We want to sell a light FPV racing drone for the 2.5-inch class: a quadcopter with a nose camera that the pilot flies through goggles. The class caps propellers at 63.5 mm. Plan on 5,000 a year. Ready to fly without the pack, it should weigh under 120 g and fit a 170 mm square compartment in a race bag. With a 60 g pack I want thrust of at least four times its weight, 90 km/h on a straight, and a three-minute heat from 450 mAh. People drag these out of gate netting, so 40 N up or down on the end of an arm mustn't leave it bent. The aerial gets hit in every tumble and has to survive. Flying is in dry weather, up to 35 °C.

The video set is already contracted. The camera is 14 mm wide with an M2 hole in each side and a 13.5 mm lens, and pilots want to set its tilt by hand anywhere from level to 35 degrees up. The transmitter, which includes the radio receiver, is about 30 mm square and 12 mm high, has M2 holes on a 20 mm square and gives off about 6 W. Packs are three or four cells with an XT30 plug. Racers must be able to fit the usual spares: motors with four M2 holes on a 9 mm circle, control boards with holes on a 25.5 mm square, and propellers for a 1.5 mm shaft with two M2 screws 5 mm apart.

Build cost should stay under 200 euros, and the video set eats about 90 of that. We turn, mill and grind in house, and have regular suppliers for sheet metal, die casting, plastic and rubber moulding, heat treatment, plating, painting and anodising, circuit boards and catalogue parts.

**Design reasoning**

**What the numbers ask for**

A 60 g pack on a craft at the 120 g limit makes 180 g, so four times the weight is 7.1 N, or 1.8 N a motor. Three minutes from 450 mAh is an average of 0.45 × 60 / 3 = 9 A. The hard structural case is the netting: 40 N on an arm's end is about twenty times the thrust, so it sizes the frame.

**How far apart the motors sit**

The four motors stand at the corners of a square, with open propellers of the full 63.5 mm. The camera sets the lower limit on spacing. It needs a post on each side of its lens, and the 13.5 mm lens keeps those posts at 9 mm from the centreline, with 0.5 mm to spare. With a motor diagonal of 120 mm the blade tips would pass the posts by only 0.2 mm. At 125 mm they pass by 2.2 mm.

The bag would allow a diagonal of about 150 mm, but the arms would then stand 58 mm out of the body. With an arm section of 4.5 x 2.5 mm, 40 N gives 40 × 58 / 4.69 = 495 MPa, which is the yield of the best aluminium sheet. I take 125 mm. The craft then measures 152 mm across the propellers.

**One plate with four arms**

Separate arms could be replaced one at a time. But with the pull at the motor's axis the root moment is 40 × 45.5 = 1,820 N·mm, and two clamp screws 6 mm apart would each see about 300 N, just where the control board has to sit. I cut body and arms from one plate and accept that a bent arm costs a whole bottom plate.

At 2.5 mm thick the arm root sees 1,820 / 4.69 = 388 MPa. That rules out 6061, which yields near 275 MPa, and suits 7075-T6 at about 500. A 2 mm plate would reach 607 MPa and stay bent. Carbon laminate would take some 10 g off the frame's 26 g, but none of our regular suppliers cuts it. With the mass limit met without it, the cost aim decides for aluminium.

All the plates are routed from sheet, holes first and outline last, then tumbled and anodised black. Each starts as sheet of one thickness and has rounded inside corners, and the slots that take square tabs have relieved corners. The plates conduct, so no solder joint may touch them.

**Stacking the electronics**

Placed behind the control board, the 29 mm wide transmitter would reach under the rear propellers, whose discs are only 25 mm apart. So it hangs from a top plate, above the board. The height adds up to 2.4 mm under the board, 1.6 mm of board, 3.5 mm for the battery leads, 12 mm of transmitter and 3.5 mm of spacer. That is 23 mm, the length of the three standoffs.

I turn the board 45 degrees. Its screws then lie 18 mm out on the craft's axes, clear of the transmitter; unturned, the nuts would touch the transmitter's corners. Its edges also face the arms, so the motor leads run in over the nearest edge. Soft grommets keep motor vibration from the gyroscope.

Controller and four motor drivers share one board, because a second board would make the cage taller. It has two copper layers to save cost, and is 33 mm square. The cage stays open at the sides, and the 1.5 mm top plate is slotted, so that moving air reaches the transmitter.

**Holding the camera's tilt**

Two 1.5 mm side plates stand between top and bottom plate on tabs. One M2 screw through each pulls it on to the camera's cheek, and friction holds the angle. The plates need no screws of their own, because the cage traps them. A straight front edge on the top plate would stop the lens at about 33 degrees, so I notch it; the lens now tilts to 41 degrees up. The lens stands at least 2 mm ahead of the cage, so a pole that comes in between the propellers hits it first. That stays open: the nose lobes of both plates must grow forward by 7 mm to shield it from poles 25 mm thick or more.

**Motors and propellers**

We need 20,000 motors a year. That is enough to turn our own metal parts round bought wound stators, magnets and ball bearings, which serves the cost aim better than buying complete motors. Each is an outrunner of 14.2 mm diameter, driving its propeller directly. The base and bell are aluminium, the ring that carries the magnets is mild steel, and the shaft is hardened stainless steel, ground to size.

The propellers have three blades and are moulded in polycarbonate, with one tool for each hand. At 25 mm radius a blade rises 2.7 mm over 6.9 mm, a pitch of 2π × 25 × 0.39 = 61 mm. At 40,000 rpm that is 41 m/s, against the 25 m/s asked. I estimate 2.1 N a propeller at that speed. The blades are 1.8 mm thick at the root and 1.2 mm at the tip, with 0.7 mm edges, so that the melt fills them. Thinner blades would have less drag, and this costs flight time.

All four motors at their 9 A peak would draw 36 A, and the plug takes 30 A for short bursts. The firmware has to cap the current. The stators' 60 W rating at 16.8 V is 3.6 A each, so their lasting total is 14.3 A. With the transmitter's 0.4 A that is just under the plug's 15 A, but only on a full four-cell pack. From three full cells, at 12.6 V, the same power takes 19.5 A, so the firmware must hold the lasting current to 15 A too.

**Aerial and battery**

The aerial rises 43 degrees backwards, clear of the plates. A rigid clamp would pass every tumble on to its stem, so a soft TPU holder under the tail screw grips it in jaws that can give. An eye in the same piece keeps the battery leads out of the rear propellers, and a cable tie under it takes a pull off the solder joints. At 5,000 a year the holder pays for a plain two-plate mould. A brass bush lets its screw clamp metal instead of rubber.

The pack is strapped under the bottom plate. The strap lies in a 1 mm deep channel, clear of the board, and two 2 mm rubber pads keep the pack off the 1.3 mm screw heads.

**Order of assembly**

The motors go on the bottom plate first, then the board screws, pads, strap, control board and capacitor. All leads to the board are soldered while it is open, the motor leads are taped, and the standoffs screwed on. The camera drops in between its side plates, and the top plate comes down with the transmitter already hung from it. Holder, aerial and plug follow. The propellers go on last, after the motor directions have been checked.

**Check against the brief**

- Propellers up to 63.5 mm: met as drawn, at 63.47 mm, but with almost no margin, so the moulds must be held to the low side.
- 170 mm compartment: met, 152 mm.
- Under 120 g without pack: met, 101 g as drawn; the control board's components add a few grams.
- Thrust of four times the weight: to be tested. Four times 2.1 N over 1.58 N is 5.3, and the current cap may lower it.
- 90 km/h: to be tested; the pitch speed leaves room for drag.
- Three-minute heat: to be tested, with the thick blades counting against it.
- 40 N on an arm: to be tested. With the pull at the motor's axis the sum gives 388 MPa against about 500, without the notch effect of the root's corners, but at the arm's very tip the stress is about 460 MPa, which is too close to call. The arms must first widen to 5.5 mm at the root, which brings that down to 376 MPa.
- Tilt from level to 35 degrees: met, up to 41.
- Aerial survives tumbles: to be tested.
- 35 °C air: to be tested. Board and transmitter rely on the air that flight and propellers move past them, and the board's copper has almost no margin at the lasting current, so it must be made thicker or wider before release.
- Video set, XT30 plug and spares' hole patterns: met. The side plates stand 14 mm apart, and the holes lie on 20 mm for the transmitter, 9 mm for motors, 25.5 mm for boards and 5 mm for propellers. The transmitter's 7.4 to 26 V covers three and four cells.
- 200 euros: not costed. The parts have yet to be priced against the 110 euros that the video set leaves. Aluminium sheet, the two-layer board, moulded propellers and holder, and our own motor parts serve it.

design.py (build123d, millimetres) builds the pieces and their assembly, and ends with product, the parts list, where each made piece names the folder of its shop programs. Its other words: bodies: what moves as one, the first standing still; joins: how the copies of a body hold; joints: a tree, each at 0 in the pose drawn; holds_by: the pair that keeps a setting, or hand, or load; stops: copies that meet at the end of a range; cables: drawn only; order: each copy with the way it comes from, and how far; show: about six seconds of the product at work; in_place: wound, tied or threaded where it sits; yearly: how many are made in a year; spec: the ratings, loads, sizes and flows of such a product. Part 1 of 2:

FILE: design.py
"""2.5-inch FPV racing quadcopter. The nose points to -y."""
from math import radians, sqrt, tan

from build123d import *


# Screws, all M2
M2, M2_PITCH, M2_CLEAR, M2_KEY = 2, 0.4, 2.2, 1.3
HEAD_D, WIDE_HEAD_D, HEAD_H = 3.5, 4, 1.3
NUT_AF, NUT_H = 4, 1.6
SCREW_L = {"Motor screw": 4.5, "Propeller screw": 8, "Board screw": 10, "Camera screw": 4,
           "Short cage screw": 6, "Long cage screw": 8, "Transmitter screw": 7}

# Cage: the craft stands on its battery pads, which keep the pack off the screw heads
PAD_SIZE, PAD_T, PAD_Y, PAD_HOLE = (12, 16), 2, 15, 4.5
BOTTOM_T, PLATE_T, EDGE_BREAK = 2.5, 1.5, 0.25
POST_D, POST_H, POST_CHAMFER = 3.5, 23, 0.2
TAP_DRILL, TAP_DEPTH, DRILL_DEPTH = 1.6, 7.5, 8.5
DECK = PAD_T + BOTTOM_T
CEILING = DECK + POST_H
ROOF = CEILING + PLATE_T
POST_X, NOSE_Y, TAIL_Y = 9, -38.5, 37
POSTS = [(POST_X, NOSE_Y), (-POST_X, NOSE_Y), (0, TAIL_Y)]

# Bottom plate: the right half of the body, and half a motor pad measured from its motor along the arm
WHEELBASE, ARM_W, ARM_ANGLE, BOTTOM_R = 125, 4.5, 45, 2
NOSE_LOBE = [(7, -41), (11, -41), (11.5, -37.5), (10, -35.5), (10, -28)]
BOTTOM_OUTLINE = [(5.5, -38), *NOSE_LOBE, (8, -25), (8, -16), (21, -3), (21, 3), (8.2, 15.8), (2, 40.5)]
PAD_OUTLINE = [(-10, ARM_W / 2), (-3.8, 6.7), (0, 5), (3.6, 6.6), (7.2, 3.8), (8.4, 0)]
NOSE_WINDOW, NOSE_WINDOW_Y, WINDOW_R = (7, 10), -28.5, 1.2
CLIP_HOLE = 4  # clears the motor's shaft clip
STRAP_W, STRAP_T, STRAP_SLOT, STRAP_X, CHANNEL_DEPTH = 10, 1, (12, 2.5), 8, 1  # the strap lies sunk, clear of the board

# Top plate: the right half
TOP_OUTLINE = [(0, -35), (5.5, -37), *NOSE_LOBE, (7.7, -25.5), (7.7, -17.5), (12.2, -12.5), (12.2, -8.5), (9.3, -5.5),
               (9.3, 5.5), (12.2, 8.5), (12.2, 12.5), (8.3, 16), (7.4, 21), (5.2, 23.5), (2.2, 39.5)]
TOP_R, SLOT_W = 1.5, 2
CROSS_SLOTS = [(-14.3, 13), (-19.8, 7), (-25.3, 10)]  # y, length
LONG_SLOT, LONG_SLOT_X = (13, 2.5), 4.2
SLANT_SLOT_AT, SLANT_SLOT_L, SLANT = (5.5, 13.8), 9.5, 107
KEYHOLE_D, KEYHOLE_Y, KEYHOLE_W, KEYHOLE_END = 5.5, 22.5, 2.3, 34.5

# Side plates: the upper half, measured from the camera's pivot
PIVOT_Y, PIVOT_Z = -32.3, DECK + POST_H / 2
SIDE_H = POST_H + 0.04  # the cage's screws pinch the shoulders
SIDE_OUTLINE = [(-3.2, 4), (-4.2, SIDE_H / 2), (4.2, SIDE_H / 2), (2.5, 4), (4.5, 2)]
SIDE_R, SIDE_WINDOW, SIDE_WINDOW_AT = 0.6, (3.6, 2), (-0.3, 7)
TAB_L, TAB_PLAY, RELIEF_D, RELIEF_IN = 4.5, 0.08, 1.1, (0.3, 0.45)

# Camera, nano size: 14 mm across the cheeks, M2 side holes
CAMERA_W, CAMERA_FRONT, CAMERA_BACK, CAMERA_R, CAMERA_SHOULDER, CAMERA_TAP = 14, 3, 5.5, 2, 1.5, 3.5
LENS_D, LENS_REACH, LENS_RIM, BARREL_D, GLASS_D, GLASS_T, PUPIL_D = 13.5, 11, 2.5, 10, 11, 1, 5.5
TILT, TILT_DOWN, TILT_UP = 22, -35, 41
SIDE_X = (CAMERA_W + PLATE_T) / 2

# Motor 1105, 9 teeth and 12 poles: four M2 on a 9 mm circle; a 1.5 mm shaft and two M2, 5 mm apart, for the propeller
MOTOR_PCD, SHAFT_D, PROP_SCREWS = 9, 1.5, 5
FOOT_D, FOOT_H, FOOT_R, MOTOR_H = 3.4, 2, 1.5, 12
BELL_D, RING_BORE, RING_Z, RING_TOP, CAP_RIM, SEAT_D = 14.2, 13, 2.7, 9.6, 0.5, 8
SPOKES, SPOKE_W, SPOKE_SLOT, SPOKE_ANGLE, VENT_D, VENT_R = 3, 3, 1.1, 15, 12, 0.8
TUBE_D, TUBE_BORE, TUBE_TOP, TUBE_CHAMFER, SHOULDER_D, BELL_Z = 5.2, 3.2, 8.4, 0.3, 5.8, 9
STATOR_D, STATOR_Z, STATOR_H, YOKE_D, TEETH, TOOTH_W, SHOE = 11, 3.2, 5, 6.2, 9, 1, (0.4, 32)
COIL_T, POLES, MAGNET_ARC, AIR_GAP, RIB_BORE, POCKET_ARC = 0.4, 12, 24, 0.2, 12.5, 24.4
BEARING_D, BEARING_RING, BEARING_W, BALL_CIRCLE, BALL_D = 4, 2.2, 2, 2.6, 0.7  # ball bearing 681X
COLLAR_D, FLANGE_D, LAND_H, LEAD_IN, SHAFT_OUT, SHAFT_END, WASHER_T = 2, 2.6, 0.1, 0.1, 4, -1.4, 0.2
GROOVE_D, GROOVE_W, CLIP_D, CLIP_T = 1.2, 0.4, 3, 0.3  # E-clip DIN 6799 1.2
PRESS, BEARING_PRESS, SLIP, GLUE, SPIGOT_PLAY = 0.024, 0.01, 0.005, 0.04, 0.02  # fits on the diameter; the shaft sits in the bell at H7/u6
LEAD_D, LEAD_SLEEVE_FROM, LEAD_SLEEVE_END, LEAD_SLEEVE_H = 1.2, 3.5, 17, 1.7
TAPES_AT, TAPE_W, TAPE_T = [30, 36, 30, 30], 10, 0.3

# Propeller, 63.5 mm: each blade section is its leading edge, its trailing edge and its thickness
HUB_D, HUB_H, HUB_DRAFT, HUB_BORE, BLADES = 9.6, 5.5, 0.5, 1.55, 3
BLADE = [((2, 3.4, 4.0), (2, -2.6, 1.2), 1.8),
         ((8, 4.5, 4.9), (8, -4.2, 0.8), 1.5),
         ((13, 4.9, 5.1), (13, -4.3, 0.8), 1.4),
         ((19, 4.5, 4.9), (19, -4.0, 1.3), 1.3),
         ((25, 3.5, 4.3), (25, -3.4, 1.6), 1.3),
         ((29, 2.3, 3.7), (29.5, -3.1, 1.8), 1.2),
         ((30.7, 0.6, 3.1), (31.6, -2.9, 1.9), 1.2)]
LAND_T, CREST, CAMBER, ROOT_R = 0.7, 0.4, 0.04, 0.5  # blades and edges are thick enough for the melt to fill them
PROP_ANGLES = [33, 19, 85, -34]

# Control board: 25.5 mm hole square, turned so that an edge faces each arm
BOARD_W, BOARD_T, BOARD_HOLES = 33, 1.6, 25.5
GROMMET_D, GROMMET_NECK, GROMMET_LOW, GROMMET_HIGH, GROMMET_SQUEEZE = 4.5, 3, 2.4, 1.9, 0.3
BOARD_Z = DECK + GROMMET_LOW
BOARD_TOP = BOARD_Z + BOARD_T
NUT_Z = BOARD_TOP + GROMMET_HIGH
BOARD_R, PAD_REACH, PAD_PITCH = (BOARD_W - BOARD_HOLES) / 2, BOARD_W / 2 - 1.5, 3
VOLTS = 16.8  # a full four-cell pack
MOTOR_PADS = [-5.5, 5.5, -5.5, 5.5]  # each arm's middle pad lies across the arm, toward the nearer side corner
BATTERY_PADS, BATTERY_DRILL = [(7.4, 3.6), (3.6, 7.4)], 1.5  # plus and minus
CAP_PADS, CAP_DRILL = [(8.7, 5.2), (5.2, 8.7)], 0.8
VIDEO_PADS, VIDEO_DRILL = [(0.6 - 1.3 * k, -8.2) for k in range(5)], 0.6
CAP_D, CAP_L, CAP_Y, CAP_LEAD_D, CAP_LEAD_L, CAP_PITCH = 6.3, 11, 24, 0.5, 1, 2.5

# Video transmitter: four M2 on a 20 mm square; heights from its underside
VTX_HOLES, VTX_W, VTX_POSTS, VTX_POST_D, VTX_BOLT_D, VTX_H = 20, 26, 25.5, 3.4, 1.6, 12
VTX_LOW, VTX_HIGH, VTX_BOARD_T, VTX_EAR_T, VTX_HEAD = 2, 8, 1, 0.9, (3, 1.6)
VTX_COVER, VTX_LID, VTX_CORE, VTX_PLATE_T, VTX_R = (24, 23), (17, 25), 21, 1.8, 1.5
VTX_JACK_X, VTX_JACK_D, VTX_STRIP, VTX_PINS, VTX_PIN_PITCH = 8.5, 3, (2, 17, 1.5), 30, 0.5
USB, USB_DEPTH, USB_WALL, USB_TONGUE = (8.9, 3.2), 7, 0.3, (6.6, 0.7)  # USB-C receptacle
SPACER_D, SPACER_H = 4.5, 3.5
VTX_Z = CEILING - SPACER_H - VTX_H

# Antenna: lengths along its stem, from the stem's foot
ANTENNA_FOOT, ANTENNA_RISE = (0, 36.5, ROOF + 5.3), 43
STEM_D, STEM_L, NECK_D, NECK_L = 3.5, 25, 5.8, 3.5
RADOME_D, RADOME_LOW, RADOME_HIGH, RADOME_R, RADOME_DRAFT = 17, 4, 8, 2.2, tan(radians(1))
RADOME_WALL, TONGUE, BOND_LINE, ELEMENT, COAX_D = 1.3, (0.6, 0.8), 0.1, (13, 7), 1.4
SEAM_AT = STEM_L + NECK_L + RADOME_LOW
ELEMENT_AT = SEAM_AT - 1

# Holder, measured from the tail screw
HOLDER_T, HOLDER_W, HOLDER_R, HEAD_SEAT_D = 2, 5.8, 1, 4.4
BUSH_D, BUSH_H = 3, 1.8  # the screw clamps the top plate through this bush, and only nips the soft foot
EYE_AT, EYE_D, EYE_SLOT, EYE_TURN = (-6.1, -5.4), 11.4, (6, 4), 70
FOOT_OUTLINE = [(-3.4, -11.3), (-2.5, -3.1), (HOLDER_W / 2, -3.1), (HOLDER_W / 2, 1), (-HOLDER_W / 2, 1)]
POST_FRONT, POST_LEAN, POST_ROOT = 1, tan(radians(3)), 1.8
POST_BACK = [(4.4, 0), (5.6, 2.7), (4.8, 6)]  # heel, bulge and waist
JAW_END, JAW_SECTION, JAW_R, JAW_TIP_R, JAW_BEVEL = 13.3, (7, 6), 0.6, 2, 2.5
JAW_GAP, JAW_GRIP, JAW_MOUTH = 2.6, 0.3, 4.2

# XT30 battery plug on 18 AWG leads
PLUG, PLUG_H, PLUG_WALL, PLUG_FLOOR, PLUG_KEY, PLUG_PITCH = (10.2, 5.2), 11, 0.6, 4, 1.3, 5
PLUG_GROOVE, PIN_D, PIN_H, CUP_L = (0.3, 0.8), 2, 10.3, 3
PLUG_AT, PLUG_TURN = (-6.3, 36.8, ROOF + 31.5), 71
WIRE_D, SLEEVE_D, SLEEVE_L, SIGNAL_D = 2.4, 3, 13, 0.9
TIE_W, TIE_T, TIE_HEAD = 1.8, 0.8, 3
COAX_LOOP = (5, 29, 19.5)  # slack for a bent antenna
CAMERA_LOOP = (-4.5, -18.5, 19)  # slack for the camera's tilt

BASE = (Align.CENTER, Align.CENTER, Align.MIN)
HANG = (Align.CENTER, Align.CENTER, Align.MAX)
UP, DOWN, FLIP = (0, 0, 1), (0, 0, -1), Rot(180, 0, 0)
ARMS = [Rot(0, 0, ARM_ANGLE + 90 * i) for i in range(4)]
MOTORS = [arm * Pos(WHEELBASE / 2, 0, DECK) for arm in ARMS]
ROTORS = [Location(motor.position, (0, 0, angle)) for motor, angle in zip(MOTORS, PROP_ANGLES)]
MOTOR_HOLES = PolarLocations(MOTOR_PCD / 2, 4, 45).local_locations
PROP_HOLES = GridLocations(PROP_SCREWS, 0, 2, 1).local_locations
BOARD_POSTS = PolarLocations(BOARD_HOLES / sqrt(2), 4).local_locations
VTX_MOUNTS = GridLocations(VTX_HOLES, VTX_HOLES, 2, 2).local_locations
VTX_CORNERS = GridLocations(VTX_POSTS, VTX_POSTS, 2, 2).local_locations
PLUG_POLES = GridLocations(PLUG_PITCH, 0, 2, 1).local_locations
CAP_LEGS = GridLocations(CAP_PITCH, 0, 2, 1).local_locations
CAPACITOR = Location((0, CAP_Y, DECK + CAP_D / 2), (-90, 0, 0))
BOARD = Location((0, 0, BOARD_Z), (0, 0, ARM_ANGLE))
CAMERA = Location((0, PIVOT_Y, PIVOT_Z), (90 - TILT, 0, 0))
VTX = Pos(0, 0, VTX_Z)
ANTENNA = Location(ANTENNA_FOOT, (ANTENNA_RISE - 90, 0, 0))
HOLDER = Pos(0, TAIL_Y, ROOF)
STEM = Plane(HOLDER.inverse() * ANTENNA)
EYE = HOLDER * Location(EYE_AT, EYE_TURN)
XT30 = Location(PLUG_AT, (0, 0, PLUG_TURN))


def left_and_right(half):
    return half + [(-x, y) for x, y in reversed(half) if x]


def above_and_below(half):
    return [(x, -y) for x, y in half if y] + half[::-1]


def make_tube(outside, bore, length):
    with BuildPart() as tube:
        Cylinder(outside / 2, length, align=BASE)
        Hole(bore / 2)
    return tube.part


def sector(inner, outer, angle):
    with BuildSketch() as piece:
        with BuildLine():
            arcs = [CenterArc((0, 0), radius, -angle / 2, angle) for radius in (inner, outer)]
            for end in (0, 1):
                Line(arcs[0] @ end, arcs[1] @ end)
        make_face()
    return piece.sketch


def round_corner(profile, corner, radius):
    fillet(profile.vertices().sort_by_distance(corner)[0], radius)


def tab_slots():
    """Slots for the side plates' tabs, with relieved corners."""
    width, length = PLATE_T + TAB_PLAY, TAB_L + TAB_PLAY
    with BuildSketch() as slots:
        with Locations((SIDE_X, PIVOT_Y), (-SIDE_X, PIVOT_Y)):
            Rectangle(width, length)
            with GridLocations(width - 2 * RELIEF_IN[0], length - 2 * RELIEF_IN[1], 2, 2):
                Circle(RELIEF_D / 2)
    return slots.sketch


def make_bottom_plate():
    with BuildPart() as plate:
        with BuildSketch() as outline:
            Polygon(*left_and_right(BOTTOM_OUTLINE), align=None)
            with PolarLocations(WHEELBASE / 2, 4, ARM_ANGLE):
                Polygon(*above_and_below([(-WHEELBASE / 2, ARM_W / 2), *PAD_OUTLINE]), align=None)
            fillet(outline.vertices(), BOTTOM_R)
        extrude(amount=BOTTOM_T)
        chamfer(plate.edges().group_by(Axis.Z)[-1], EDGE_BREAK)
        with BuildSketch():
            add(tab_slots())
            with Locations((0, NOSE_WINDOW_Y)):
                RectangleRounded(*NOSE_WINDOW, WINDOW_R)
            with GridLocations(2 * STRAP_X, 0, 2, 1):
                SlotOverall(*STRAP_SLOT, rotation=90)
            with Locations(*POSTS, *BOARD_POSTS):
                Circle(M2_CLEAR / 2)
            with PolarLocations(WHEELBASE / 2, 4, ARM_ANGLE):
                Circle(CLIP_HOLE / 2)
                with Locations(*MOTOR_HOLES):
                    Circle(M2_CLEAR / 2)
        extrude(amount=BOTTOM_T, mode=Mode.SUBTRACT)
        with Locations((0, 0, BOTTOM_T)):
            Box(2 * STRAP_X, STRAP_SLOT[0], CHANNEL_DEPTH, align=HANG, mode=Mode.SUBTRACT)
    return plate.part


def make_battery_pad():
    """Self-adhesive; the hole takes the head of a board screw."""
    with BuildPart() as pad:
        with BuildSketch():
            with Locations((0, PAD_Y)):
                RectangleRounded(*PAD_SIZE, BOTTOM_R)
            with Locations(BOARD_POSTS[1]):
                Circle(PAD_HOLE / 2, mode=Mode.SUBTRACT)
        extrude(amount=PAD_T)
    return pad.part


def make_top_plate():
    with BuildPart() as plate:
        with BuildSketch() as outline:
            Polygon(*left_and_right(TOP_OUTLINE), align=None)
            fillet(outline.vertices(), TOP_R)
        extrude(amount=PLATE_T)
        chamfer(plate.edges().group_by(Axis.Z)[-1], EDGE_BREAK)
        with BuildSketch():
            with Locations(SLANT_SLOT_AT):
                SlotOverall(SLANT_SLOT_L, SLOT_W, rotation=SLANT)
            with Locations((LONG_SLOT_X, 0)):
                SlotOverall(*LONG_SLOT, rotation=90)
            mirror(about=Plane.YZ)
            for y, length in CROSS_SLOTS:
                with Locations((0, y)):
                    SlotOverall(length, SLOT_W)
            with Locations((0, KEYHOLE_Y)):  # passes the antenna's plug and coax
                Circle(KEYHOLE_D / 2)
            with Locations((0, (KEYHOLE_Y + KEYHOLE_END) / 2)):
                SlotOverall(KEYHOLE_END - KEYHOLE_Y, KEYHOLE_W, rotation=90)
            add(tab_slots())
            with Locations(*POSTS, *VTX_MOUNTS):
                Circle(M2_CLEAR / 2)
        extrude(amount=PLATE_T, mode=Mode.SUBTRACT)
    return plate.part


def make_side_plate():
    with BuildPart() as plate:
        with BuildSketch() as outline:
            Polygon(*above_and_below(SIDE_OUTLINE), align=None)
            fillet([corner for corner in outline.vertices() if abs(corner.Y) < POST_H / 2], SIDE_R)
            Rectangle(TAB_L, POST_H + 2 * PLATE_T)
            with GridLocations(TAB_L + 2 * RELIEF_IN[1], SIDE_H + 2 * RELIEF_IN[0], 2, 2):
                Circle(RELIEF_D / 2, mode=Mode.SUBTRACT)
            with Locations(*above_and_below([SIDE_WINDOW_AT])):
                SlotOverall(*SIDE_WINDOW, mode=Mode.SUBTRACT)
            Circle(M2_CLEAR / 2, mode=Mode.SUBTRACT)
        extrude(amount=PLATE_T)
    return plate.part


def make_standoff():
    """Diamond-knurled, tapped M2 at both ends."""
    with BuildPart() as post:
        Cylinder(POST_D / 2, POST_H, align=BASE)
        chamfer(post.edges().filter_by(GeomType.CIRCLE), POST_CHAMFER)
        with Locations(Pos(0, 0, POST_H), FLIP):
            Cylinder(M2 / 2, TAP_DEPTH, align=HANG, mode=Mode.SUBTRACT)
            Cylinder(TAP_DRILL / 2, DRILL_DEPTH, align=HANG, mode=Mode.SUBTRACT)
    return post.part


def mean_line(lead, trail):
    """Leading edge, crest and trailing edge of a cambered blade section."""
    lead, trail = Vector(lead), Vector(trail)
    return lead, lead + (trail - lead) * CREST + Vector(0, 0, CAMBER * (trail - lead).length), trail


def blade_section(lead, trail, thickness):
    """An aerofoil with a land on both edges, for the mould to part on."""
    line, up = mean_line(lead, trail), Vector(0, 0, 0.5)
    with BuildLine() as section:
        for side in (up, -up):
            Spline(*[point + side * height for point, height in zip(line, (LAND_T, thickness, LAND_T))])
        for edge in line[::2]:
            Line(edge - up * LAND_T, edge + up * LAND_T)
    return Face(section.wire())


def make_propeller_ccw():
    with BuildPart() as blade:
        loft([blade_section(*row) for row in BLADE])
    with BuildPart() as propeller:
        with BuildSketch():
            Circle(HUB_D / 2)
        extrude(amount=HUB_H, taper=HUB_DRAFT)
        with PolarLocations(0, BLADES):
            add(blade.part)
        fillet(propeller.edges(Select.NEW), ROOT_R)
        Hole(HUB_BORE / 2)
        with Locations(*PROP_HOLES):
            Hole(M2_CLEAR / 2)
    return propeller.part


def make_propeller_cw():
    return mirror(make_propeller_ccw(), Plane.XZ)


def make_holder_jaws():
    """The block that the stem lies in: round at its tip, and bevelled down to the post's waist."""
    half, waist = JAW_SECTION[0] / 2, POST_BACK[-1][1]
    with BuildPart() as jaws:
        with BuildSketch(STEM):
            Rectangle(*JAW_SECTION)
        extrude(amount=JAW_END)
        fillet(jaws.edges().filter_by(Axis.X).group_by(Axis(STEM.origin, STEM.z_dir))[-1], JAW_TIP_R)
        fillet([edge for side in jaws.faces().filter_by(Axis.X) for edge in side.edges().sort_by(Axis.Y)[1:]], JAW_R)
        with BuildSketch(Plane.XZ):
            Polygon(*left_and_right([(HOLDER_W / 2, waist), (half, waist + JAW_BEVEL), (half, STEM_L)]), align=None)
        extrude(amount=-STEM_L, mode=Mode.INTERSECT)
    return jaws.part


def make_holder():
    with BuildPart() as holder:
        with BuildSketch() as foot:
            with BuildLine():
                rim = CenterArc(EYE_AT, EYE_D / 2, 100, 165)
                Polyline(rim @ 1, *FOOT_OUTLINE, rim @ 0)
            make_face()
            for corner in FOOT_OUTLINE[:3]:
                round_corner(foot, corner, HOLDER_R)
            with Locations(EYE_AT):  # keeps the battery leads out of the propellers
                SlotOverall(*EYE_SLOT, rotation=EYE_TURN, mode=Mode.SUBTRACT)
        extrude(amount=HOLDER_T)
        with BuildSketch(Plane.YZ):
            with BuildLine():
                back = ThreePointArc(*POST_BACK)
                Polyline(back @ 1, (-POST_ROOT, POST_BACK[-1][1]), (-POST_ROOT, 0), back @ 0)
            make_face()
        extrude(amount=HOLDER_W / 2, both=True)
        add(make_holder_jaws())
        with BuildSketch(Plane.YZ) as front:  # the post rises from the foot in a curve, without overhang
            root = (POST_FRONT, HOLDER_T)
            Polygon((-EYE_D, HOLDER_T), root, (POST_FRONT + POST_LEAN * STEM_L, HOLDER_T + STEM_L), align=None)
            round_corner(front, root, POST_ROOT)
        extrude(amount=JAW_SECTION[0], both=True, mode=Mode.SUBTRACT)
        with BuildSketch(STEM):
            Circle((STEM_D - JAW_GRIP) / 2)
            Polygon(*left_and_right([(JAW_GAP / 2, 0), (JAW_GAP / 2, -STEM_D / 2), (JAW_MOUTH / 2, -STEM_D)]), align=None)
        extrude(amount=STEM_L, mode=Mode.SUBTRACT)
        with Locations((0, 0, STEM_L)):
            CounterBoreHole(BUSH_D / 2, HEAD_SEAT_D / 2, STEM_L - HOLDER_T, STEM_L)
    return holder.part


def radome_corner(height):
    """The outer and the inner corner of a drafted half of the radome."""
    outer = RADOME_D / 2 - height * RADOME_DRAFT
    return (outer, height), (outer - RADOME_WALL, height - RADOME_WALL)


def make_antenna_cap():
    rim, (outer, inner) = RADOME_D / 2, radome_corner(RADOME_HIGH)
    step = rim - RADOME_WALL + TONGUE[0] + BOND_LINE
    with BuildPart() as cap:
        with BuildSketch(Plane.XZ) as profile:
            Polygon((rim, 0), outer, (0, outer[1]), (0, inner[1]), inner, (rim - RADOME_WALL, TONGUE[1]), (step, TONGUE[1]), (step, 0), align=None)
            round_corner(profile, outer, RADOME_R)
            round_corner(profile, inner, RADOME_R - RADOME_WALL)
        revolve()
    return cap.part

def make_antenna_cup():
    """Its neck is glued on the stem, and its tongue centres the cap."""
    rim, (outer, inner) = RADOME_D / 2, radome_corner(RADOME_LOW)
    tongue, bore, neck, end = rim - RADOME_WALL, STEM_D / 2 + BOND_LINE, (NECK_D / 2, RADOME_LOW), RADOME_LOW + NECK_L
    with BuildPart() as cup:
        with BuildSketch(Plane.XZ) as profile:
            Polygon((rim, 0), outer, neck, (neck[0] - NECK_L * RADOME_DRAFT, end), (bore, end), (bore, inner[1]), inner,
                    (tongue, -TONGUE[1]), (tongue + TONGUE[0], -TONGUE[1]), (tongue + TONGUE[0], 0), align=None)
            round_corner(profile, outer, RADOME_R)
            round_corner(profile, inner, RADOME_R - RADOME_WALL)
            round_corner(profile, neck, RADOME_WALL)
        revolve()
    return cup.part


def make_motor_base():
    """Four tapped feet, and a tube that carries the stator outside and a bearing in each end."""
    with BuildPart() as base:
        with BuildSketch() as feet:
            with PolarLocations(0, 2, 45, 180):
                SlotCenterToCenter(MOTOR_PCD, FOOT_D)
            fillet([corner for corner in feet.vertices() if corner.center().length < MOTOR_PCD / 2], FOOT_R)
        extrude(amount=FOOT_H)
        with Locations((0, 0, FOOT_H)):
            Cylinder(SHOULDER_D / 2, STATOR_Z - FOOT_H, align=BASE)
        Cylinder((TUBE_D - GLUE) / 2, TUBE_TOP, align=BASE)
        chamfer(base.edges().sort_by(Axis.Z)[-1], TUBE_CHAMFER)
        with Locations(Pos(0, 0, TUBE_TOP), FLIP):
            CounterBoreHole(TUBE_BORE / 2, (BEARING_D - BEARING_PRESS) / 2, BEARING_W, TUBE_TOP / 2)
            Cone(BEARING_D / 2 - LEAD_IN, BEARING_D / 2 + LEAD_IN, 2 * LEAD_IN, align=HANG, mode=Mode.SUBTRACT)
        with Locations(*MOTOR_HOLES):
            Hole(M2 / 2)
    return base.part


def make_motor_bell():
    """The cap of the rotor: a spigot for the ring, three slotted spokes, and the propeller's seat."""
    rim, spigot, vent, seat = BELL_D / 2, (RING_BORE - SPIGOT_PLAY) / 2, VENT_D / 2, SEAT_D / 2
    with BuildPart() as bell:
        with BuildSketch(Plane.XZ):
            Polygon((0, BELL_Z), (spigot, BELL_Z), (spigot, RING_TOP), (rim, RING_TOP), (rim, RING_TOP + CAP_RIM), (seat, MOTOR_H),
                    (0, MOTOR_H), align=None)
        revolve()
        with BuildSketch() as vents:
            Circle(vent)
            Circle(seat, mode=Mode.SUBTRACT)
            with PolarLocations(rim / 2, SPOKES, SPOKE_ANGLE):
                Rectangle(rim, SPOKE_W, mode=Mode.SUBTRACT)
            fillet(vents.vertices(), VENT_R)
            with PolarLocations((seat + vent) / 2, SPOKES, SPOKE_ANGLE):
                SlotOverall(vent - seat, SPOKE_SLOT)
        extrude(amount=MOTOR_H, mode=Mode.SUBTRACT)
        Hole(COLLAR_D / 2)
        with Locations(*PROP_HOLES):
            Hole(M2 / 2)
    return bell.part


def make_motor_ring():
    """It closes the field. Each magnet slides up a groove of its own until it meets the bell's spigot."""
    height = RING_TOP - RING_Z
    with BuildPart() as ring:
        Cylinder(BELL_D / 2, height, align=BASE)
        with Locations((0, 0, height)):
            CounterBoreHole(RIB_BORE / 2, RING_BORE / 2, RING_TOP - BELL_Z + LAND_H)
        with BuildSketch():
            with PolarLocations(0, POLES):
                add(sector(STATOR_D / 2, RING_BORE / 2, POCKET_ARC))
        extrude(amount=height, mode=Mode.SUBTRACT)
    return ring.part


def make_motor_shaft():
    """Its collar is pressed into the bell up to the flange, whose land stands on the upper bearing's inner ring."""
    with BuildPart() as shaft:
        with Locations((0, 0, SHAFT_END)):
            Cylinder((SHAFT_D - SLIP) / 2, MOTOR_H + SHAFT_OUT - SHAFT_END, align=BASE)
        for d, low, high in ((COLLAR_D + PRESS, TUBE_TOP, MOTOR_H - LAND_H), (FLANGE_D, TUBE_TOP + LAND_H, BELL_Z)):
            with Locations((0, 0, low)):
                Cylinder(d / 2, high - low, align=BASE)
        with Locations((0, 0, -WASHER_T - GROOVE_W)):
            add(make_tube(COLLAR_D, GROOVE_D, GROOVE_W), mode=Mode.SUBTRACT)
        ends = shaft.edges().filter_by(GeomType.CIRCLE).sort_by(Axis.Z)
        chamfer([ends[0], ends[-1]], POST_CHAMFER)
        chamfer(shaft.edges().filter_by_position(Axis.Z, BELL_Z + LAND_H, MOTOR_H).sort_by(SortBy.LENGTH)[-1], 2 * LEAD_IN)
    return shaft.part


def make_control_board():
    with BuildPart() as board:
        with BuildSketch():
            RectangleRounded(BOARD_W, BOARD_W, BOARD_R)
            with GridLocations(BOARD_HOLES, BOARD_HOLES, 2, 2):
                Circle(GROMMET_NECK / 2, mode=Mode.SUBTRACT)
            for pads, drill in ((BATTERY_PADS, BATTERY_DRILL), (CAP_PADS, CAP_DRILL), (VIDEO_PADS, VIDEO_DRILL)):
                with Locations(*pads):
                    Circle(drill / 2, mode=Mode.SUBTRACT)
        extrude(amount=BOARD_T)
    return board.part


# Bought parts


def make_button_screw(name, head_d=HEAD_D):
    with BuildPart() as screw:
        with BuildSketch(Plane.XZ):
            with BuildLine():
                side = Polyline((M2 / 2, HEAD_H), (0, HEAD_H), (0, -SCREW_L[name]), (M2 / 2, -SCREW_L[name]), (M2 / 2, 0),
                                (head_d / 2, 0), (head_d / 2, HEAD_H / 4))
                RadiusArc(side @ 1, side @ 0, -head_d / 2)
            make_face()
        revolve()
        with BuildSketch(Plane.XY.offset(HEAD_H)):
            RegularPolygon(M2_KEY / 2, 6, major_radius=False)
        extrude(amount=-HEAD_H * 0.7, mode=Mode.SUBTRACT)
    return screw.part


def make_transmitter_screw():
    with BuildPart() as screw:
        Cylinder(HEAD_D / 2, HEAD_H, align=BASE)
        fillet(screw.edges().sort_by(Axis.Z)[-1], HEAD_H / 4)
        Cylinder(M2 / 2, SCREW_L["Transmitter screw"], align=HANG)
        with BuildSketch(Plane.XY.offset(HEAD_H)):
            with PolarLocations(0, 2, 0, 180):
                Rectangle(M2, M2 / 4)
        extrude(amount=-HEAD_H * 0.7, mode=Mode.SUBTRACT)
    return screw.part


def make_nut():
    with BuildPart() as nut:
        with BuildSketch():
            RegularPolygon(NUT_AF / 2, 6, major_radius=False)
            Circle(M2 / 2, mode=Mode.SUBTRACT)
        extrude(amount=NUT_H)
    return nut.part


def make_grommet():
    """At its free length: the plate and the nut each press an end in."""
    with BuildPart() as grommet:
        with Locations((0, 0, -GROMMET_SQUEEZE)):
            Cylinder(GROMMET_D / 2, NUT_Z - DECK + 2 * GROMMET_SQUEEZE, align=BASE)
        fillet(grommet.edges().filter_by(GeomType.CIRCLE), 0.3)
        with Locations((0, 0, GROMMET_LOW)):
            add(make_tube(2 * GROMMET_D, GROMMET_NECK, BOARD_T), mode=Mode.SUBTRACT)
        Hole(M2 / 2)
    return grommet.part


def make_bearing_inner():
    """The inner ring, with the balls as one band."""
    with BuildPart() as ring:
        add(make_tube(BEARING_RING, SHAFT_D, BEARING_W))
        with Locations((0, 0, BEARING_W / 2)):
            Torus(BALL_CIRCLE / 2, BALL_D / 2)
    return ring.part


def make_bearing_outer():
    with BuildPart() as ring:
        add(make_tube(BEARING_D, BEARING_RING + GLUE, BEARING_W))
        with Locations((0, 0, BEARING_W / 2)):
            Torus(BALL_CIRCLE / 2, (BALL_D + GLUE) / 2, mode=Mode.SUBTRACT)
    return ring.part


def make_stator_core():
    with BuildPart() as core:
        with BuildSketch(Plane.XY.offset(STATOR_Z)):
            with PolarLocations(0, TEETH, 180):
                add(sector(STATOR_D / 2 - SHOE[0], STATOR_D / 2, SHOE[1]))
                Rectangle(STATOR_D / 2 - SHOE[0] / 2, TOOTH_W, align=(Align.MIN, Align.CENTER))
            Circle(YOKE_D / 2)
            Circle(TUBE_D / 2, mode=Mode.SUBTRACT)
        extrude(amount=STATOR_H)
    return core.part


def make_stator_winding():
    """Nine coils, the wires that link them, and the tail that leads down to the sleeve."""
    inner, outer = YOKE_D / 2 + GLUE, STATOR_D / 2 - SHOE[0] - COIL_T / 4
    with BuildPart() as coil:
        with BuildSketch(Plane.YZ.offset(inner)):
            with Locations((0, STATOR_Z + STATOR_H / 2)):
                RectangleRounded(TOOTH_W + 2 * COIL_T, STATOR_H + 2 * COIL_T, COIL_T)
                Rectangle(TOOTH_W, STATOR_H, mode=Mode.SUBTRACT)
        extrude(amount=outer - inner)
    with BuildPart() as winding:
        with PolarLocations(0, TEETH, 180):
            add(coil.part)
        with Locations((0, 0, STATOR_Z - COIL_T * 0.75)):
            add(make_tube(2 * inner + 3 * COIL_T, 2 * inner + COIL_T, COIL_T / 2))
        with Locations((-(inner + outer) / 2, 0, LEAD_SLEEVE_H)):
            Cylinder(TOOTH_W / 2, STATOR_Z - COIL_T / 2 - LEAD_SLEEVE_H, align=BASE)
    return winding.part


def make_motor_sleeve():
    """The shrink sleeve on the three leads, from between the feet in along the arm."""
    with BuildPart() as sleeve:
        for x, spread in ((LEAD_SLEEVE_FROM, 0.1), (BELL_D / 2, 2 * LEAD_D), (LEAD_SLEEVE_END, 2 * LEAD_D)):
            with BuildSketch(Plane.YZ.offset(-x)):
                with Locations((0, LEAD_SLEEVE_H / 2)):
                    SlotOverall(LEAD_SLEEVE_H + spread, LEAD_SLEEVE_H)
        loft(ruled=True)
    return sleeve.part


def make_magnet():
    with BuildPart() as magnet:
        with BuildSketch(Plane.XY.offset(STATOR_Z)):
            add(sector(STATOR_D / 2 + AIR_GAP, (RING_BORE - GLUE) / 2, MAGNET_ARC))
        extrude(amount=BELL_Z - STATOR_Z)
    return magnet.part


def make_clip():
    with BuildPart() as clip:
        with BuildSketch():
            Circle(CLIP_D / 2)
            Circle(GROOVE_D / 2, mode=Mode.SUBTRACT)
            Rectangle(CLIP_D, GROOVE_D * 0.85, align=(Align.MIN, Align.CENTER), mode=Mode.SUBTRACT)
        extrude(amount=CLIP_T)
    return clip.part


def make_tape():
    with BuildPart() as tape:
        with BuildSketch(Plane.YZ) as wrap:
            Rectangle(ARM_W, BOTTOM_T + LEAD_D, align=(Align.CENTER, Align.MIN))
            fillet(wrap.vertices().group_by(Axis.Y)[-1], LEAD_D)
            inside = wrap.sketch_local
            offset(amount=TAPE_T)
            add(inside, mode=Mode.SUBTRACT)
        extrude(amount=TAPE_W / 2, both=True)
    return tape.part


def make_strap():
    """Drawn tight through both slots, without the free length that goes round the pack."""
    with BuildPart() as strap:
        with BuildSketch(Plane.XZ) as loop:
            Rectangle(2 * STRAP_X - STRAP_SLOT[1], BOTTOM_T - CHANNEL_DEPTH, align=(Align.CENTER, Align.MIN))
            inside = loop.sketch_local
            offset(amount=STRAP_T)
            add(inside, mode=Mode.SUBTRACT)
        extrude(amount=STRAP_W / 2, both=True)
    return strap.part


def make_capacitor():
    """Its legs are cut short, and two wires are soldered on under sleeves."""
    with BuildPart() as capacitor:
        Cylinder(CAP_D / 2, CAP_L, align=BASE)
        fillet(capacitor.edges().filter_by(GeomType.CIRCLE), CAP_LEAD_D)
        with Locations(*CAP_LEGS):
            Cylinder(CAP_LEAD_D / 2, CAP_LEAD_L, align=HANG)
    return capacitor.part


def make_camera_body():
    with BuildPart() as body:
        with BuildSketch(Plane.XY.offset(-CAMERA_BACK)):
            RectangleRounded(CAMERA_W, CAMERA_W, CAMERA_R)
        extrude(amount=CAMERA_BACK + CAMERA_FRONT)
        fillet(body.edges().group_by(Axis.Z)[-1], CAMERA_SHOULDER)
        with Locations(Rot(0, 90, 0), Rot(0, -90, 0)):
            with Locations((0, 0, CAMERA_W / 2)):
                Cylinder(M2 / 2, CAMERA_TAP, align=HANG, mode=Mode.SUBTRACT)
    return body.part


def make_camera_lens():
    rim, barrel, neck = LENS_D / 2, BARREL_D / 2, LENS_REACH - LENS_RIM
    with BuildPart() as lens:
        with BuildSketch(Plane.XZ):
            Polygon((0, CAMERA_FRONT), (barrel, CAMERA_FRONT), (barrel, neck - rim + barrel), (rim, neck), (rim, LENS_REACH),
                    (0, LENS_REACH), align=None)
        revolve()
        chamfer(lens.edges().sort_by(Axis.Z)[-1], EDGE_BREAK)
        with Locations((0, 0, LENS_REACH)):
            Hole(GLASS_D / 2, GLASS_T)
    return lens.part


def make_camera_glass():
    """The front element, with the stepped stop and the inner element at its middle."""
    with BuildPart() as glass:
        Cone(GLASS_D / 2, PUPIL_D / 2, GLASS_T / 2, align=BASE)
        Cylinder(GLASS_D / 2, GLASS_T * 0.7, align=BASE)
        with Locations((0, 0, GLASS_T * 0.7)):
            CounterBoreHole(PUPIL_D / 3, PUPIL_D / 2, GLASS_T / 5, GLASS_T / 2)
        Sphere(PUPIL_D / 4, 0, 90, align=BASE)
    return glass.part


def make_transmitter_board():
    with BuildPart() as board:
        with BuildSketch():
            Rectangle(VTX_W, VTX_W)
            with Locations(*VTX_CORNERS):
                Circle(VTX_POST_D / 2 + 0.1)
                Circle(VTX_BOLT_D / 2, mode=Mode.SUBTRACT)
            with Locations(*VTX_MOUNTS):
                Circle(M2_CLEAR / 2, mode=Mode.SUBTRACT)
        extrude(amount=VTX_BOARD_T)
    return board.part


def make_transmitter_case():
    """Three aluminium covers, bolted together through the boards' corners."""
    low, high = VTX_LOW + VTX_BOARD_T, VTX_HIGH + VTX_BOARD_T
    with BuildPart() as case:
        for size, z, height in ((VTX_COVER, 0, VTX_LOW), (VTX_COVER, VTX_HIGH - VTX_PLATE_T, VTX_PLATE_T), (VTX_LID, high, VTX_H - high - 0.3)):
            with BuildSketch(Plane.XY.offset(z)):
                RectangleRounded(*size, VTX_R)
            extrude(amount=height)
        chamfer(case.edges().group_by(Axis.Z)[0] + case.edges().group_by(Axis.Z)[-1], VTX_R / 3)
        for z in (VTX_LOW - VTX_EAR_T, low, VTX_HIGH - VTX_EAR_T, high):
            with BuildSketch(Plane.XY.offset(z)):
                with PolarLocations(0, 2, 45, 180):
                    SlotCenterToCenter(VTX_POSTS * sqrt(2), VTX_POST_D + 0.2)
            extrude(amount=VTX_EAR_T)
        with Locations(*VTX_CORNERS):
            with Locations((0, 0, low)):
                Cylinder(VTX_POST_D / 2, VTX_HIGH - low, align=BASE)
            Cylinder(VTX_BOLT_D / 2, high, align=BASE)
            Cylinder(VTX_HEAD[0] / 2, VTX_LOW, align=BASE)
            with Locations((0, 0, high + VTX_EAR_T)):
                Cylinder(VTX_HEAD[0] / 2, VTX_HEAD[1], align=BASE)
        with BuildSketch(Plane.XY.offset(high + VTX_EAR_T + VTX_HEAD[1])):
            with Locations(*VTX_CORNERS):
                RegularPolygon(VTX_HEAD[0] / 4, 6, major_radius=False)
        extrude(amount=-VTX_HEAD[1] / 2, mode=Mode.SUBTRACT)
        with Locations(*[mount * Pos(0, 0, VTX_H) for mount in VTX_MOUNTS]):
            Cylinder(SPACER_D / 2, VTX_H - high, align=HANG)
            Hole(M2 / 2)
        with Locations((VTX_W / 2, 0, high)):
            Box(2 * USB_DEPTH, USB[0] + 2, VTX_H, align=BASE, mode=Mode.SUBTRACT)
        with BuildSketch(Plane.XZ.offset(VTX_CORE / 2)):  # spare antenna jack
            with Locations((VTX_JACK_X, low + VTX_JACK_D / 2)):
                Circle(VTX_JACK_D / 2)
                Circle(VTX_JACK_D / 3, mode=Mode.SUBTRACT)
        extrude(amount=(VTX_W - VTX_CORE) / 2)
    return case.part


def make_transmitter_core():
    """The dark shield between the boards, and the strip connector that links them."""
    with BuildPart() as core:
        with Locations((0, 0, VTX_LOW + VTX_BOARD_T)):
            Box(VTX_CORE, VTX_CORE, VTX_HIGH - VTX_PLATE_T - VTX_LOW - VTX_BOARD_T, align=BASE)
            with Locations(((VTX_CORE + VTX_STRIP[0]) / 2, 0)):
                Box(*VTX_STRIP, align=BASE)
            with Locations((VTX_CORE / 2 + VTX_STRIP[0], 0)):
                with GridLocations(0, VTX_PIN_PITCH, 1, VTX_PINS):
                    Box(VTX_PIN_PITCH, VTX_PIN_PITCH / 2, VTX_STRIP[2] / 2, align=BASE)
        add(make_transmitter_case(), mode=Mode.SUBTRACT)
    return core.part


def make_transmitter_socket():
    with BuildPart() as socket:
        with BuildSketch(Plane.YZ):
            RectangleRounded(*USB, USB[1] * 0.4)
        extrude(amount=-USB_DEPTH)
        with BuildSketch(Plane.YZ):
            SlotOverall(USB[0] - 2 * USB_WALL, USB[1] - 2 * USB_WALL)
            Rectangle(*USB_TONGUE, mode=Mode.SUBTRACT)
        extrude(amount=1 - USB_DEPTH, mode=Mode.SUBTRACT)
    return socket.part


def make_antenna():
    """The coax inside the stem's sleeve, and the element on its end."""
    with BuildPart() as antenna:
        Cylinder(COAX_D / 2, ELEMENT_AT, align=BASE)
        with Locations((0, 0, ELEMENT_AT)):
            Cylinder(ELEMENT[0] / 2, ELEMENT[1], align=BASE)
    return antenna.part


def make_cable_tie():
    """Tight on both battery leads under the eye, so that a pull on the plug ends in the holder and not in the solder."""
    with BuildPart() as tie:
        with BuildSketch():
            SlotOverall(2 * (WIRE_D + TIE_T), WIRE_D + 2 * TIE_T)
            with Locations((0, (WIRE_D + TIE_HEAD) / 2)):
                Rectangle(TIE_HEAD, TIE_HEAD)
            SlotOverall(2 * WIRE_D, WIRE_D, mode=Mode.SUBTRACT)
        extrude(amount=-TIE_W)
    return tie.part


def make_plug_housing():
    with BuildPart() as housing:
        with BuildSketch() as shell:
            Rectangle(*PLUG)
            chamfer(shell.vertices().group_by(Axis.X)[0], PLUG_KEY)
            fillet(shell.vertices(), PLUG_WALL + 0.2)
        extrude(amount=PLUG_H)
        with BuildSketch(Plane.XY.offset(PLUG_FLOOR)):
            offset(shell.sketch, -PLUG_WALL)
        extrude(amount=PLUG_H, mode=Mode.SUBTRACT)
        with BuildSketch(Plane.XY.offset(PLUG_WALL)):  # finger grip
            Rectangle(2 * PLUG[0], 2 * PLUG[1])
            offset(shell.sketch, -PLUG_WALL / 2, mode=Mode.SUBTRACT)
        extrude(amount=PLUG_FLOOR / 2, mode=Mode.SUBTRACT)
        with Locations((-PLUG[0] / 2, 0, PLUG_H)):  # groove that marks the minus side
            Box(*PLUG_GROOVE, PLUG_H - PLUG_FLOOR / 2, align=HANG, mode=Mode.SUBTRACT)
        with Locations(*PLUG_POLES):
            Hole(PIN_D / 2)
    return housing.part


def make_plug_pin():
    with BuildPart() as pin:
        Cylinder(PIN_D / 2, PIN_H, align=BASE)
        fillet(pin.edges().sort_by(Axis.Z)[-1], PIN_D / 3)
        Cylinder(WIRE_D / 2, CUP_L, align=HANG)
    return pin.part


if __name__ == "__main__":
    side_plate, standoff, ccw, cw = make_side_plate(), make_standoff(), make_propeller_ccw(), make_propeller_cw()
    base, bell, ring, shaft = make_motor_base(), make_motor_bell(), make_motor_ring(), make_motor_shaft()
    core, winding, sleeve, magnet = make_stator_core(), make_stator_winding(), make_motor_sleeve(), make_magnet()
    inner, outer, clip = make_bearing_inner(), make_bearing_outer(), make_clip()
    washer, spacer = make_tube(BEARING_RING, SHAFT_D + GLUE, WASHER_T), make_tube(SPACER_D, M2_CLEAR, SPACER_H)
    grommet, nut, tape, pin, vtx_board = make_grommet(), make_nut(), make_tape(), make_plug_pin(), make_transmitter_board()
    motor_screw, prop_screw = make_button_screw("Motor screw"), make_button_screw("Propeller screw")
    board_screw, camera_screw = make_button_screw("Board screw"), make_button_screw("Camera screw")
    short_screw, long_screw = make_button_screw("Short cage screw", WIDE_HEAD_D), make_button_screw("Long cage screw", WIDE_HEAD_D)
    vtx_screw, wire_sleeve = make_transmitter_screw(), make_tube(SLEEVE_D, WIRE_D, SLEEVE_L)
    pad, below = make_battery_pad(), Pos(0, 0, PAD_T) * FLIP
    seam, seats = ANTENNA * Pos(0, 0, SEAM_AT), [Pos(0, 0, 0), Pos(0, 0, TUBE_TOP - BEARING_W)]
    assembly = Compound(children=[
        Pos(0, 0, PAD_T) * make_bottom_plate(),  # Bottom plate-1
        *[Rot(0, 0, turn) * pad for turn in (0, 180)],  # Battery pad
        Pos(0, 0, PAD_T) * make_strap(),  # Battery strap-1
        Pos(0, 0, CEILING) * make_top_plate(),  # Top plate-1
        *[Pos(x - PLATE_T / 2, PIVOT_Y, PIVOT_Z) * Plane.YZ.location * side_plate for x in (SIDE_X, -SIDE_X)],  # Side plate
        *[Pos(x, y, DECK) * standoff for x, y in POSTS],  # Standoff

        *[Pos(x, y) * below * long_screw for x, y in POSTS],  # Long cage screw
        HOLDER * Pos(0, 0, BUSH_H) * long_screw,  # Long cage screw-4
        *[Pos(x, y, ROOF) * short_screw for x, y in POSTS[:2]],  # Short cage screw
        HOLDER * make_holder(),  # Holder-1
        HOLDER * make_tube(BUSH_D, M2_CLEAR, BUSH_H),  # Bush-1
        *[motor * base for motor in MOTORS],  # Motor base
        *[motor * core for motor in MOTORS],  # Stator core
        *[motor * winding for motor in MOTORS],  # Stator winding
        *[motor * sleeve for motor in MOTORS],  # Lead sleeve
        *[motor * seat * outer for motor in MOTORS for seat in seats],  # Bearing outer ring
        *[rotor * seat * inner for rotor in ROTORS for seat in seats],  # Bearing inner ring
        *[rotor * bell for rotor in ROTORS],  # Motor bell
        *[rotor * shaft for rotor in ROTORS],  # Motor shaft
        *[rotor * Pos(0, 0, RING_Z) * ring for rotor in ROTORS],  # Motor ring
        *[rotor * pole * magnet for rotor in ROTORS for pole in PolarLocations(0, POLES).local_locations],  # Magnet
        *[rotor * Pos(0, 0, -WASHER_T) * washer for rotor in ROTORS],  # Shaft washer
        *[rotor * Pos(0, 0, -WASHER_T - GROOVE_W) * clip for rotor in ROTORS],  # Shaft clip
        *[motor * hole * Pos(0, 0, -BOTTOM_T) * FLIP * motor_screw for motor in MOTORS for hole in MOTOR_HOLES],  # Motor screw
        *[rotor * Pos(0, 0, MOTOR_H) * ccw for rotor in ROTORS[0::2]],  # Propeller CCW
        *[rotor * Pos(0, 0, MOTOR_H) * cw for rotor in ROTORS[1::2]],  # Propeller CW
        *[rotor * hole * Pos(0, 0, MOTOR_H + HUB_H) * prop_screw for rotor in ROTORS for hole in PROP_HOLES],  # Propeller screw
        *[arm * Pos(at, 0, PAD_T) * tape for arm, at in zip(ARMS, TAPES_AT)],  # Tape
        BOARD * make_control_board(),  # Control board-1
        *[post * Pos(0, 0, DECK) * grommet for post in BOARD_POSTS],  # Grommet
        *[post * below * board_screw for post in BOARD_POSTS],  # Board screw
        *[post * Pos(0, 0, NUT_Z) * nut for post in BOARD_POSTS],  # Nut
        CAPACITOR * make_capacitor(),  # Capacitor-1
        CAMERA * make_camera_body(),  # Camera body-1
        CAMERA * make_camera_lens(),  # Camera lens-1
        CAMERA * Pos(0, 0, LENS_REACH - GLASS_T) * make_camera_glass(),  # Camera glass-1
        *[CAMERA * Rot(0, turn, 0) * Pos(0, 0, CAMERA_W / 2 + PLATE_T) * camera_screw for turn in (90, -90)],  # Camera screw
        VTX * make_transmitter_case(),  # Transmitter case-1
        VTX * make_transmitter_core(),  # Transmitter core-1
        *[VTX * Pos(0, 0, z) * vtx_board for z in (VTX_LOW, VTX_HIGH)],  # Transmitter board
        VTX * Pos(VTX_W / 2, 0, VTX_HIGH + VTX_BOARD_T + USB[1] / 2) * make_transmitter_socket(),  # Transmitter socket-1
        *[mount * Pos(0, 0, CEILING - SPACER_H) * spacer for mount in VTX_MOUNTS],  # Spacer
        *[mount * Pos(0, 0, ROOF) * vtx_screw for mount in VTX_MOUNTS],  # Transmitter screw
        ANTENNA * make_antenna(),  # Antenna-1
        ANTENNA * make_tube(STEM_D, COAX_D, ELEMENT_AT),  # Antenna sleeve-1
        seam * FLIP * make_antenna_cup(),  # Antenna cup-1
        seam * make_antenna_cap(),  # Antenna cap-1
        EYE * make_cable_tie(),  # Cable tie-1
        XT30 * make_plug_housing(),  # Plug housing-1
        *[XT30 * pole * pin for pole in PLUG_POLES],  # Plug pin
        XT30 * PLUG_POLES[0] * FLIP * wire_sleeve,  # Black sleeve-1
        XT30 * PLUG_POLES[1] * FLIP * wire_sleeve,  # Red sleeve-1
    ])


def bought(name, finish, material, **more):
    return {"bought": name, "finish": finish, "material": material, **more}


def thread(male, start, end):
    return {"male": male, "d": M2, "pitch": M2_PITCH, "from": list(start), "to": list(end)}


def screw(name, head, finish):
    """Every screw is locked by a dry nylon patch; an adhesive one or a liquid locker would craze the propellers."""
    threads = [thread(True, (0, 0, 0), (0, 0, -SCREW_L[name]))]
    return {name: bought(f"self-locking {head} screw M2x{SCREW_L[name]} with nylon patch DIN 267-28", finish, "steel", threads=threads)}


def spot(place, *at):
    return list((place * Pos(*at)).position)


def cable(d, finish, *through):
    """Each point is a place on the frame, or (body, place, heading)."""
    return {"d": d, "finish": finish, "through": [list(p) if isinstance(p[0], str) else ["frame", list(p)] for p in through]}


def heading(place, at, way):
    return "frame", spot(place, *at), list(Vector(spot(place, *way)) - place.position)


def motor_lead(arm, tape, pad, k):
    """From the sleeve, under the tape and over the board's edge to its pad."""
    y, low, inward = k * LEAD_D, DECK + LEAD_D / 2, (-1, 0, 0)
    return cable(LEAD_D, BLACK, heading(arm, (WHEELBASE / 2 - LEAD_SLEEVE_END, y, DECK + LEAD_SLEEVE_H / 2), inward),
                 heading(arm, (tape + TAPE_W / 2, y, low), inward), heading(arm, (tape - TAPE_W / 2, y, low), inward),
                 heading(arm, (BOARD_W / 2 + LEAD_D, pad + k * PAD_PITCH, BOARD_TOP + LEAD_D / 2), (-3, 0, 2)),
                 heading(arm, (PAD_REACH, pad + k * PAD_PITCH, BOARD_TOP), (-1, 0, -1)))


def battery_lead(finish, pad, pole, side):
    """Flat under the transmitter, past the rear nut, and up through tie, eye and sleeve to the plug, which only the leads carry."""
    x = side * (GROMMET_D + WIRE_D) / 2
    return cable(WIRE_D, finish, heading(BOARD, (*pad, BOARD_T), (1, 1, 2)),
                 heading(VTX, (x, VTX_W / 2, -WIRE_D / 2), (0, 1, 0)), heading(BOARD_POSTS[1], (0, -x, NUT_Z + NUT_H), (2, 0, 1)),
                 heading(EYE, (side * WIRE_D / 2, 0, -TIE_W), UP), heading(EYE, (side * WIRE_D / 2, 0, HOLDER_T), UP),
                 heading(XT30 * pole, (0, 0, -SLEEVE_L), UP), heading(XT30 * pole, (0, 0, -CUP_L), UP))


def capacitor_leg(finish, pad, leg, side):
    """Sleeved, past the rear grommet and into its pad from below."""
    return cable(SIGNAL_D, finish, heading(CAPACITOR * leg, (0, 0, -CAP_LEAD_L), DOWN),
                 heading(BOARD_POSTS[1], (0, -side * (GROMMET_D / 2 + SIGNAL_D), DECK + SIGNAL_D), (-1, 0, 0)),
                 heading(BOARD, (*pad, 0), (-1, -1, 2)))


def video_lead(finish, pad, x):
    """From its pad back under the transmitter, round its rear edge and on to its upper board."""
    rear = VTX_W / 2
    return cable(SIGNAL_D, finish, heading(BOARD, (*pad, BOARD_T), (1, 1, 2)), heading(VTX, (x, 0, -SIGNAL_D), (0, 1, 0)),
                 heading(VTX, (x, rear, -SIGNAL_D), (0, 2, 1)),
                 heading(VTX, (x - 2, rear + x - 1, VTX_HIGH), UP), heading(VTX, (x - 1, rear, VTX_HIGH + VTX_BOARD_T), (0, -1, -1)))


def copies(name, *numbers):
    return [f"{name}-{n}" for n in numbers]


def every(name, count):
    return copies(name, *range(1, count + 1))


def put(names, way, travel=20):
    return {"put": names, "from": list(way), "travel": travel}


def share(name, each, n):
    """The copies that belong to motor n."""
    return copies(name, *range(each * (n - 1) + 1, each * n + 1))


def motor_steps(n):
    bearings = [list(rings) for rings in zip(share("Bearing outer ring", 2, n), share("Bearing inner ring", 2, n))]
    bell = [{"put": [f"Motor bell-{n}"]}, put([f"Motor shaft-{n}"], DOWN), put([f"Motor ring-{n}"], DOWN), put(share("Magnet", POLES, n), DOWN)]
    # Once its glue has set, the bell is balanced with a dab of putty between two magnets
    motor = [{"put": [f"Motor base-{n}"]}, put(bearings[0], DOWN), put(bearings[1], UP),
             put([f"Stator core-{n}", f"Stator winding-{n}", f"Lead sleeve-{n}"], UP),
             {"group": f"bell {n}", "steps": bell}, put([f"@bell {n}"], UP),
             put([f"Shaft washer-{n}"], DOWN), put([f"Shaft clip-{n}"], -ROTORS[n - 1].x_axis.direction, 10)]
    return [{"group": f"motor {n}", "steps": motor}, put([f"@motor {n}"], UP)]


def motor_joins(n):
    return [[f"Stator core-{n}", f"Motor base-{n}", "glue"], [f"Motor ring-{n}", f"Motor bell-{n}", "glue"],
            [f"Shaft clip-{n}", f"Motor shaft-{n}", "snap"],
            [f"Motor shaft-{n}", f"Motor bell-{n}", "press"],  # pressed dry, since the propeller sits on this joint
            *[[ring, f"Motor base-{n}", "press"] for ring in share("Bearing outer ring", 2, n)],  # with retaining compound
            *[[magnet, f"Motor ring-{n}", "glue"] for magnet in share("Magnet", POLES, n)]]


def rotor_body(n):
    return [*[f"{name}-{n}" for name in ("Motor bell", "Motor ring", "Motor shaft", "Shaft washer", "Shaft clip")], PROPELLERS[n - 1],
            *share("Magnet", POLES, n), *share("Bearing inner ring", 2, n), *share("Propeller screw", 2, n)]


FOUR = range(1, 5)
ALONG_STEM = ANTENNA.z_axis.direction
PROPELLERS = ["Propeller CCW-1", "Propeller CW-1", "Propeller CCW-2", "Propeller CW-2"]
CAMERA_PARTS = ["Camera body-1", "Camera lens-1", "Camera glass-1"]
VTX_PARTS = ["Transmitter case-1", "Transmitter core-1", "Transmitter socket-1", *every("Transmitter board", 2)]
PLATE = {"material": "aluminium 7075-T6", "finish": "#2c2d31 anodised aluminium"}
SMOKE, RED, BLACK = "#2a2624 clear", "#d8323c plastic", "black rubber"
STATOR = f"wound brushless motor stator 1105, 9 teeth, 5000 KV, {VOLTS} V 60 W, 9 A peak, with leads"
BEARING = "ball bearing 681XZZ 1.5 x 4 x 2"
CAMERA_UNIT = "nano FPV camera 14 mm"
TRANSMITTER = "digital video transmitter and radio receiver 5.8 GHz 7.4-26 V 6 W"
AERIAL = "circularly polarised antenna element 5.8 GHz on sleeved coax"
CONNECTOR = f"XT30 battery plug {VOLTS} V 15 A, 30 A peak"

product = {
    "name": "2.5-inch FPV racing quadcopter",
    "yearly": 5000,
    "pieces": {
        "Bottom plate": {"folder": "bottom_plate", **PLATE},
        "Top plate": {"folder": "top_plate", **PLATE},
        "Side plate": {"folder": "side_plate", **PLATE},
        "Standoff": {"folder": "standoff", "material": "aluminium 6061-T6", "finish": "#26272b anodised aluminium"},
        "Holder": {"folder": "holder", "material": "TPU", "finish": "#f0322a plastic"},
        "Battery pad": {"folder": "battery_pad", "material": "rubber EPDM", "finish": BLACK},
        "Propeller CCW": {"folder": "propeller_ccw", "material": "PC", "finish": SMOKE},
        "Propeller CW": {"folder": "propeller_cw", "material": "PC", "finish": SMOKE},
        "Control board": {"folder": "control_board", "material": "FR4", "finish": "black plastic"},
        "Motor base": {"folder": "motor_base", "material": "aluminium 6061-T6", "finish": "#c9cbce anodised aluminium"},
        "Motor bell": {"folder": "motor_bell", "material": "aluminium 7075-T6", "finish": "#55575d anodised aluminium"},
        "Motor ring": {"folder": "motor_ring", "material": "mild steel S235", "finish": "#33353b paint"},
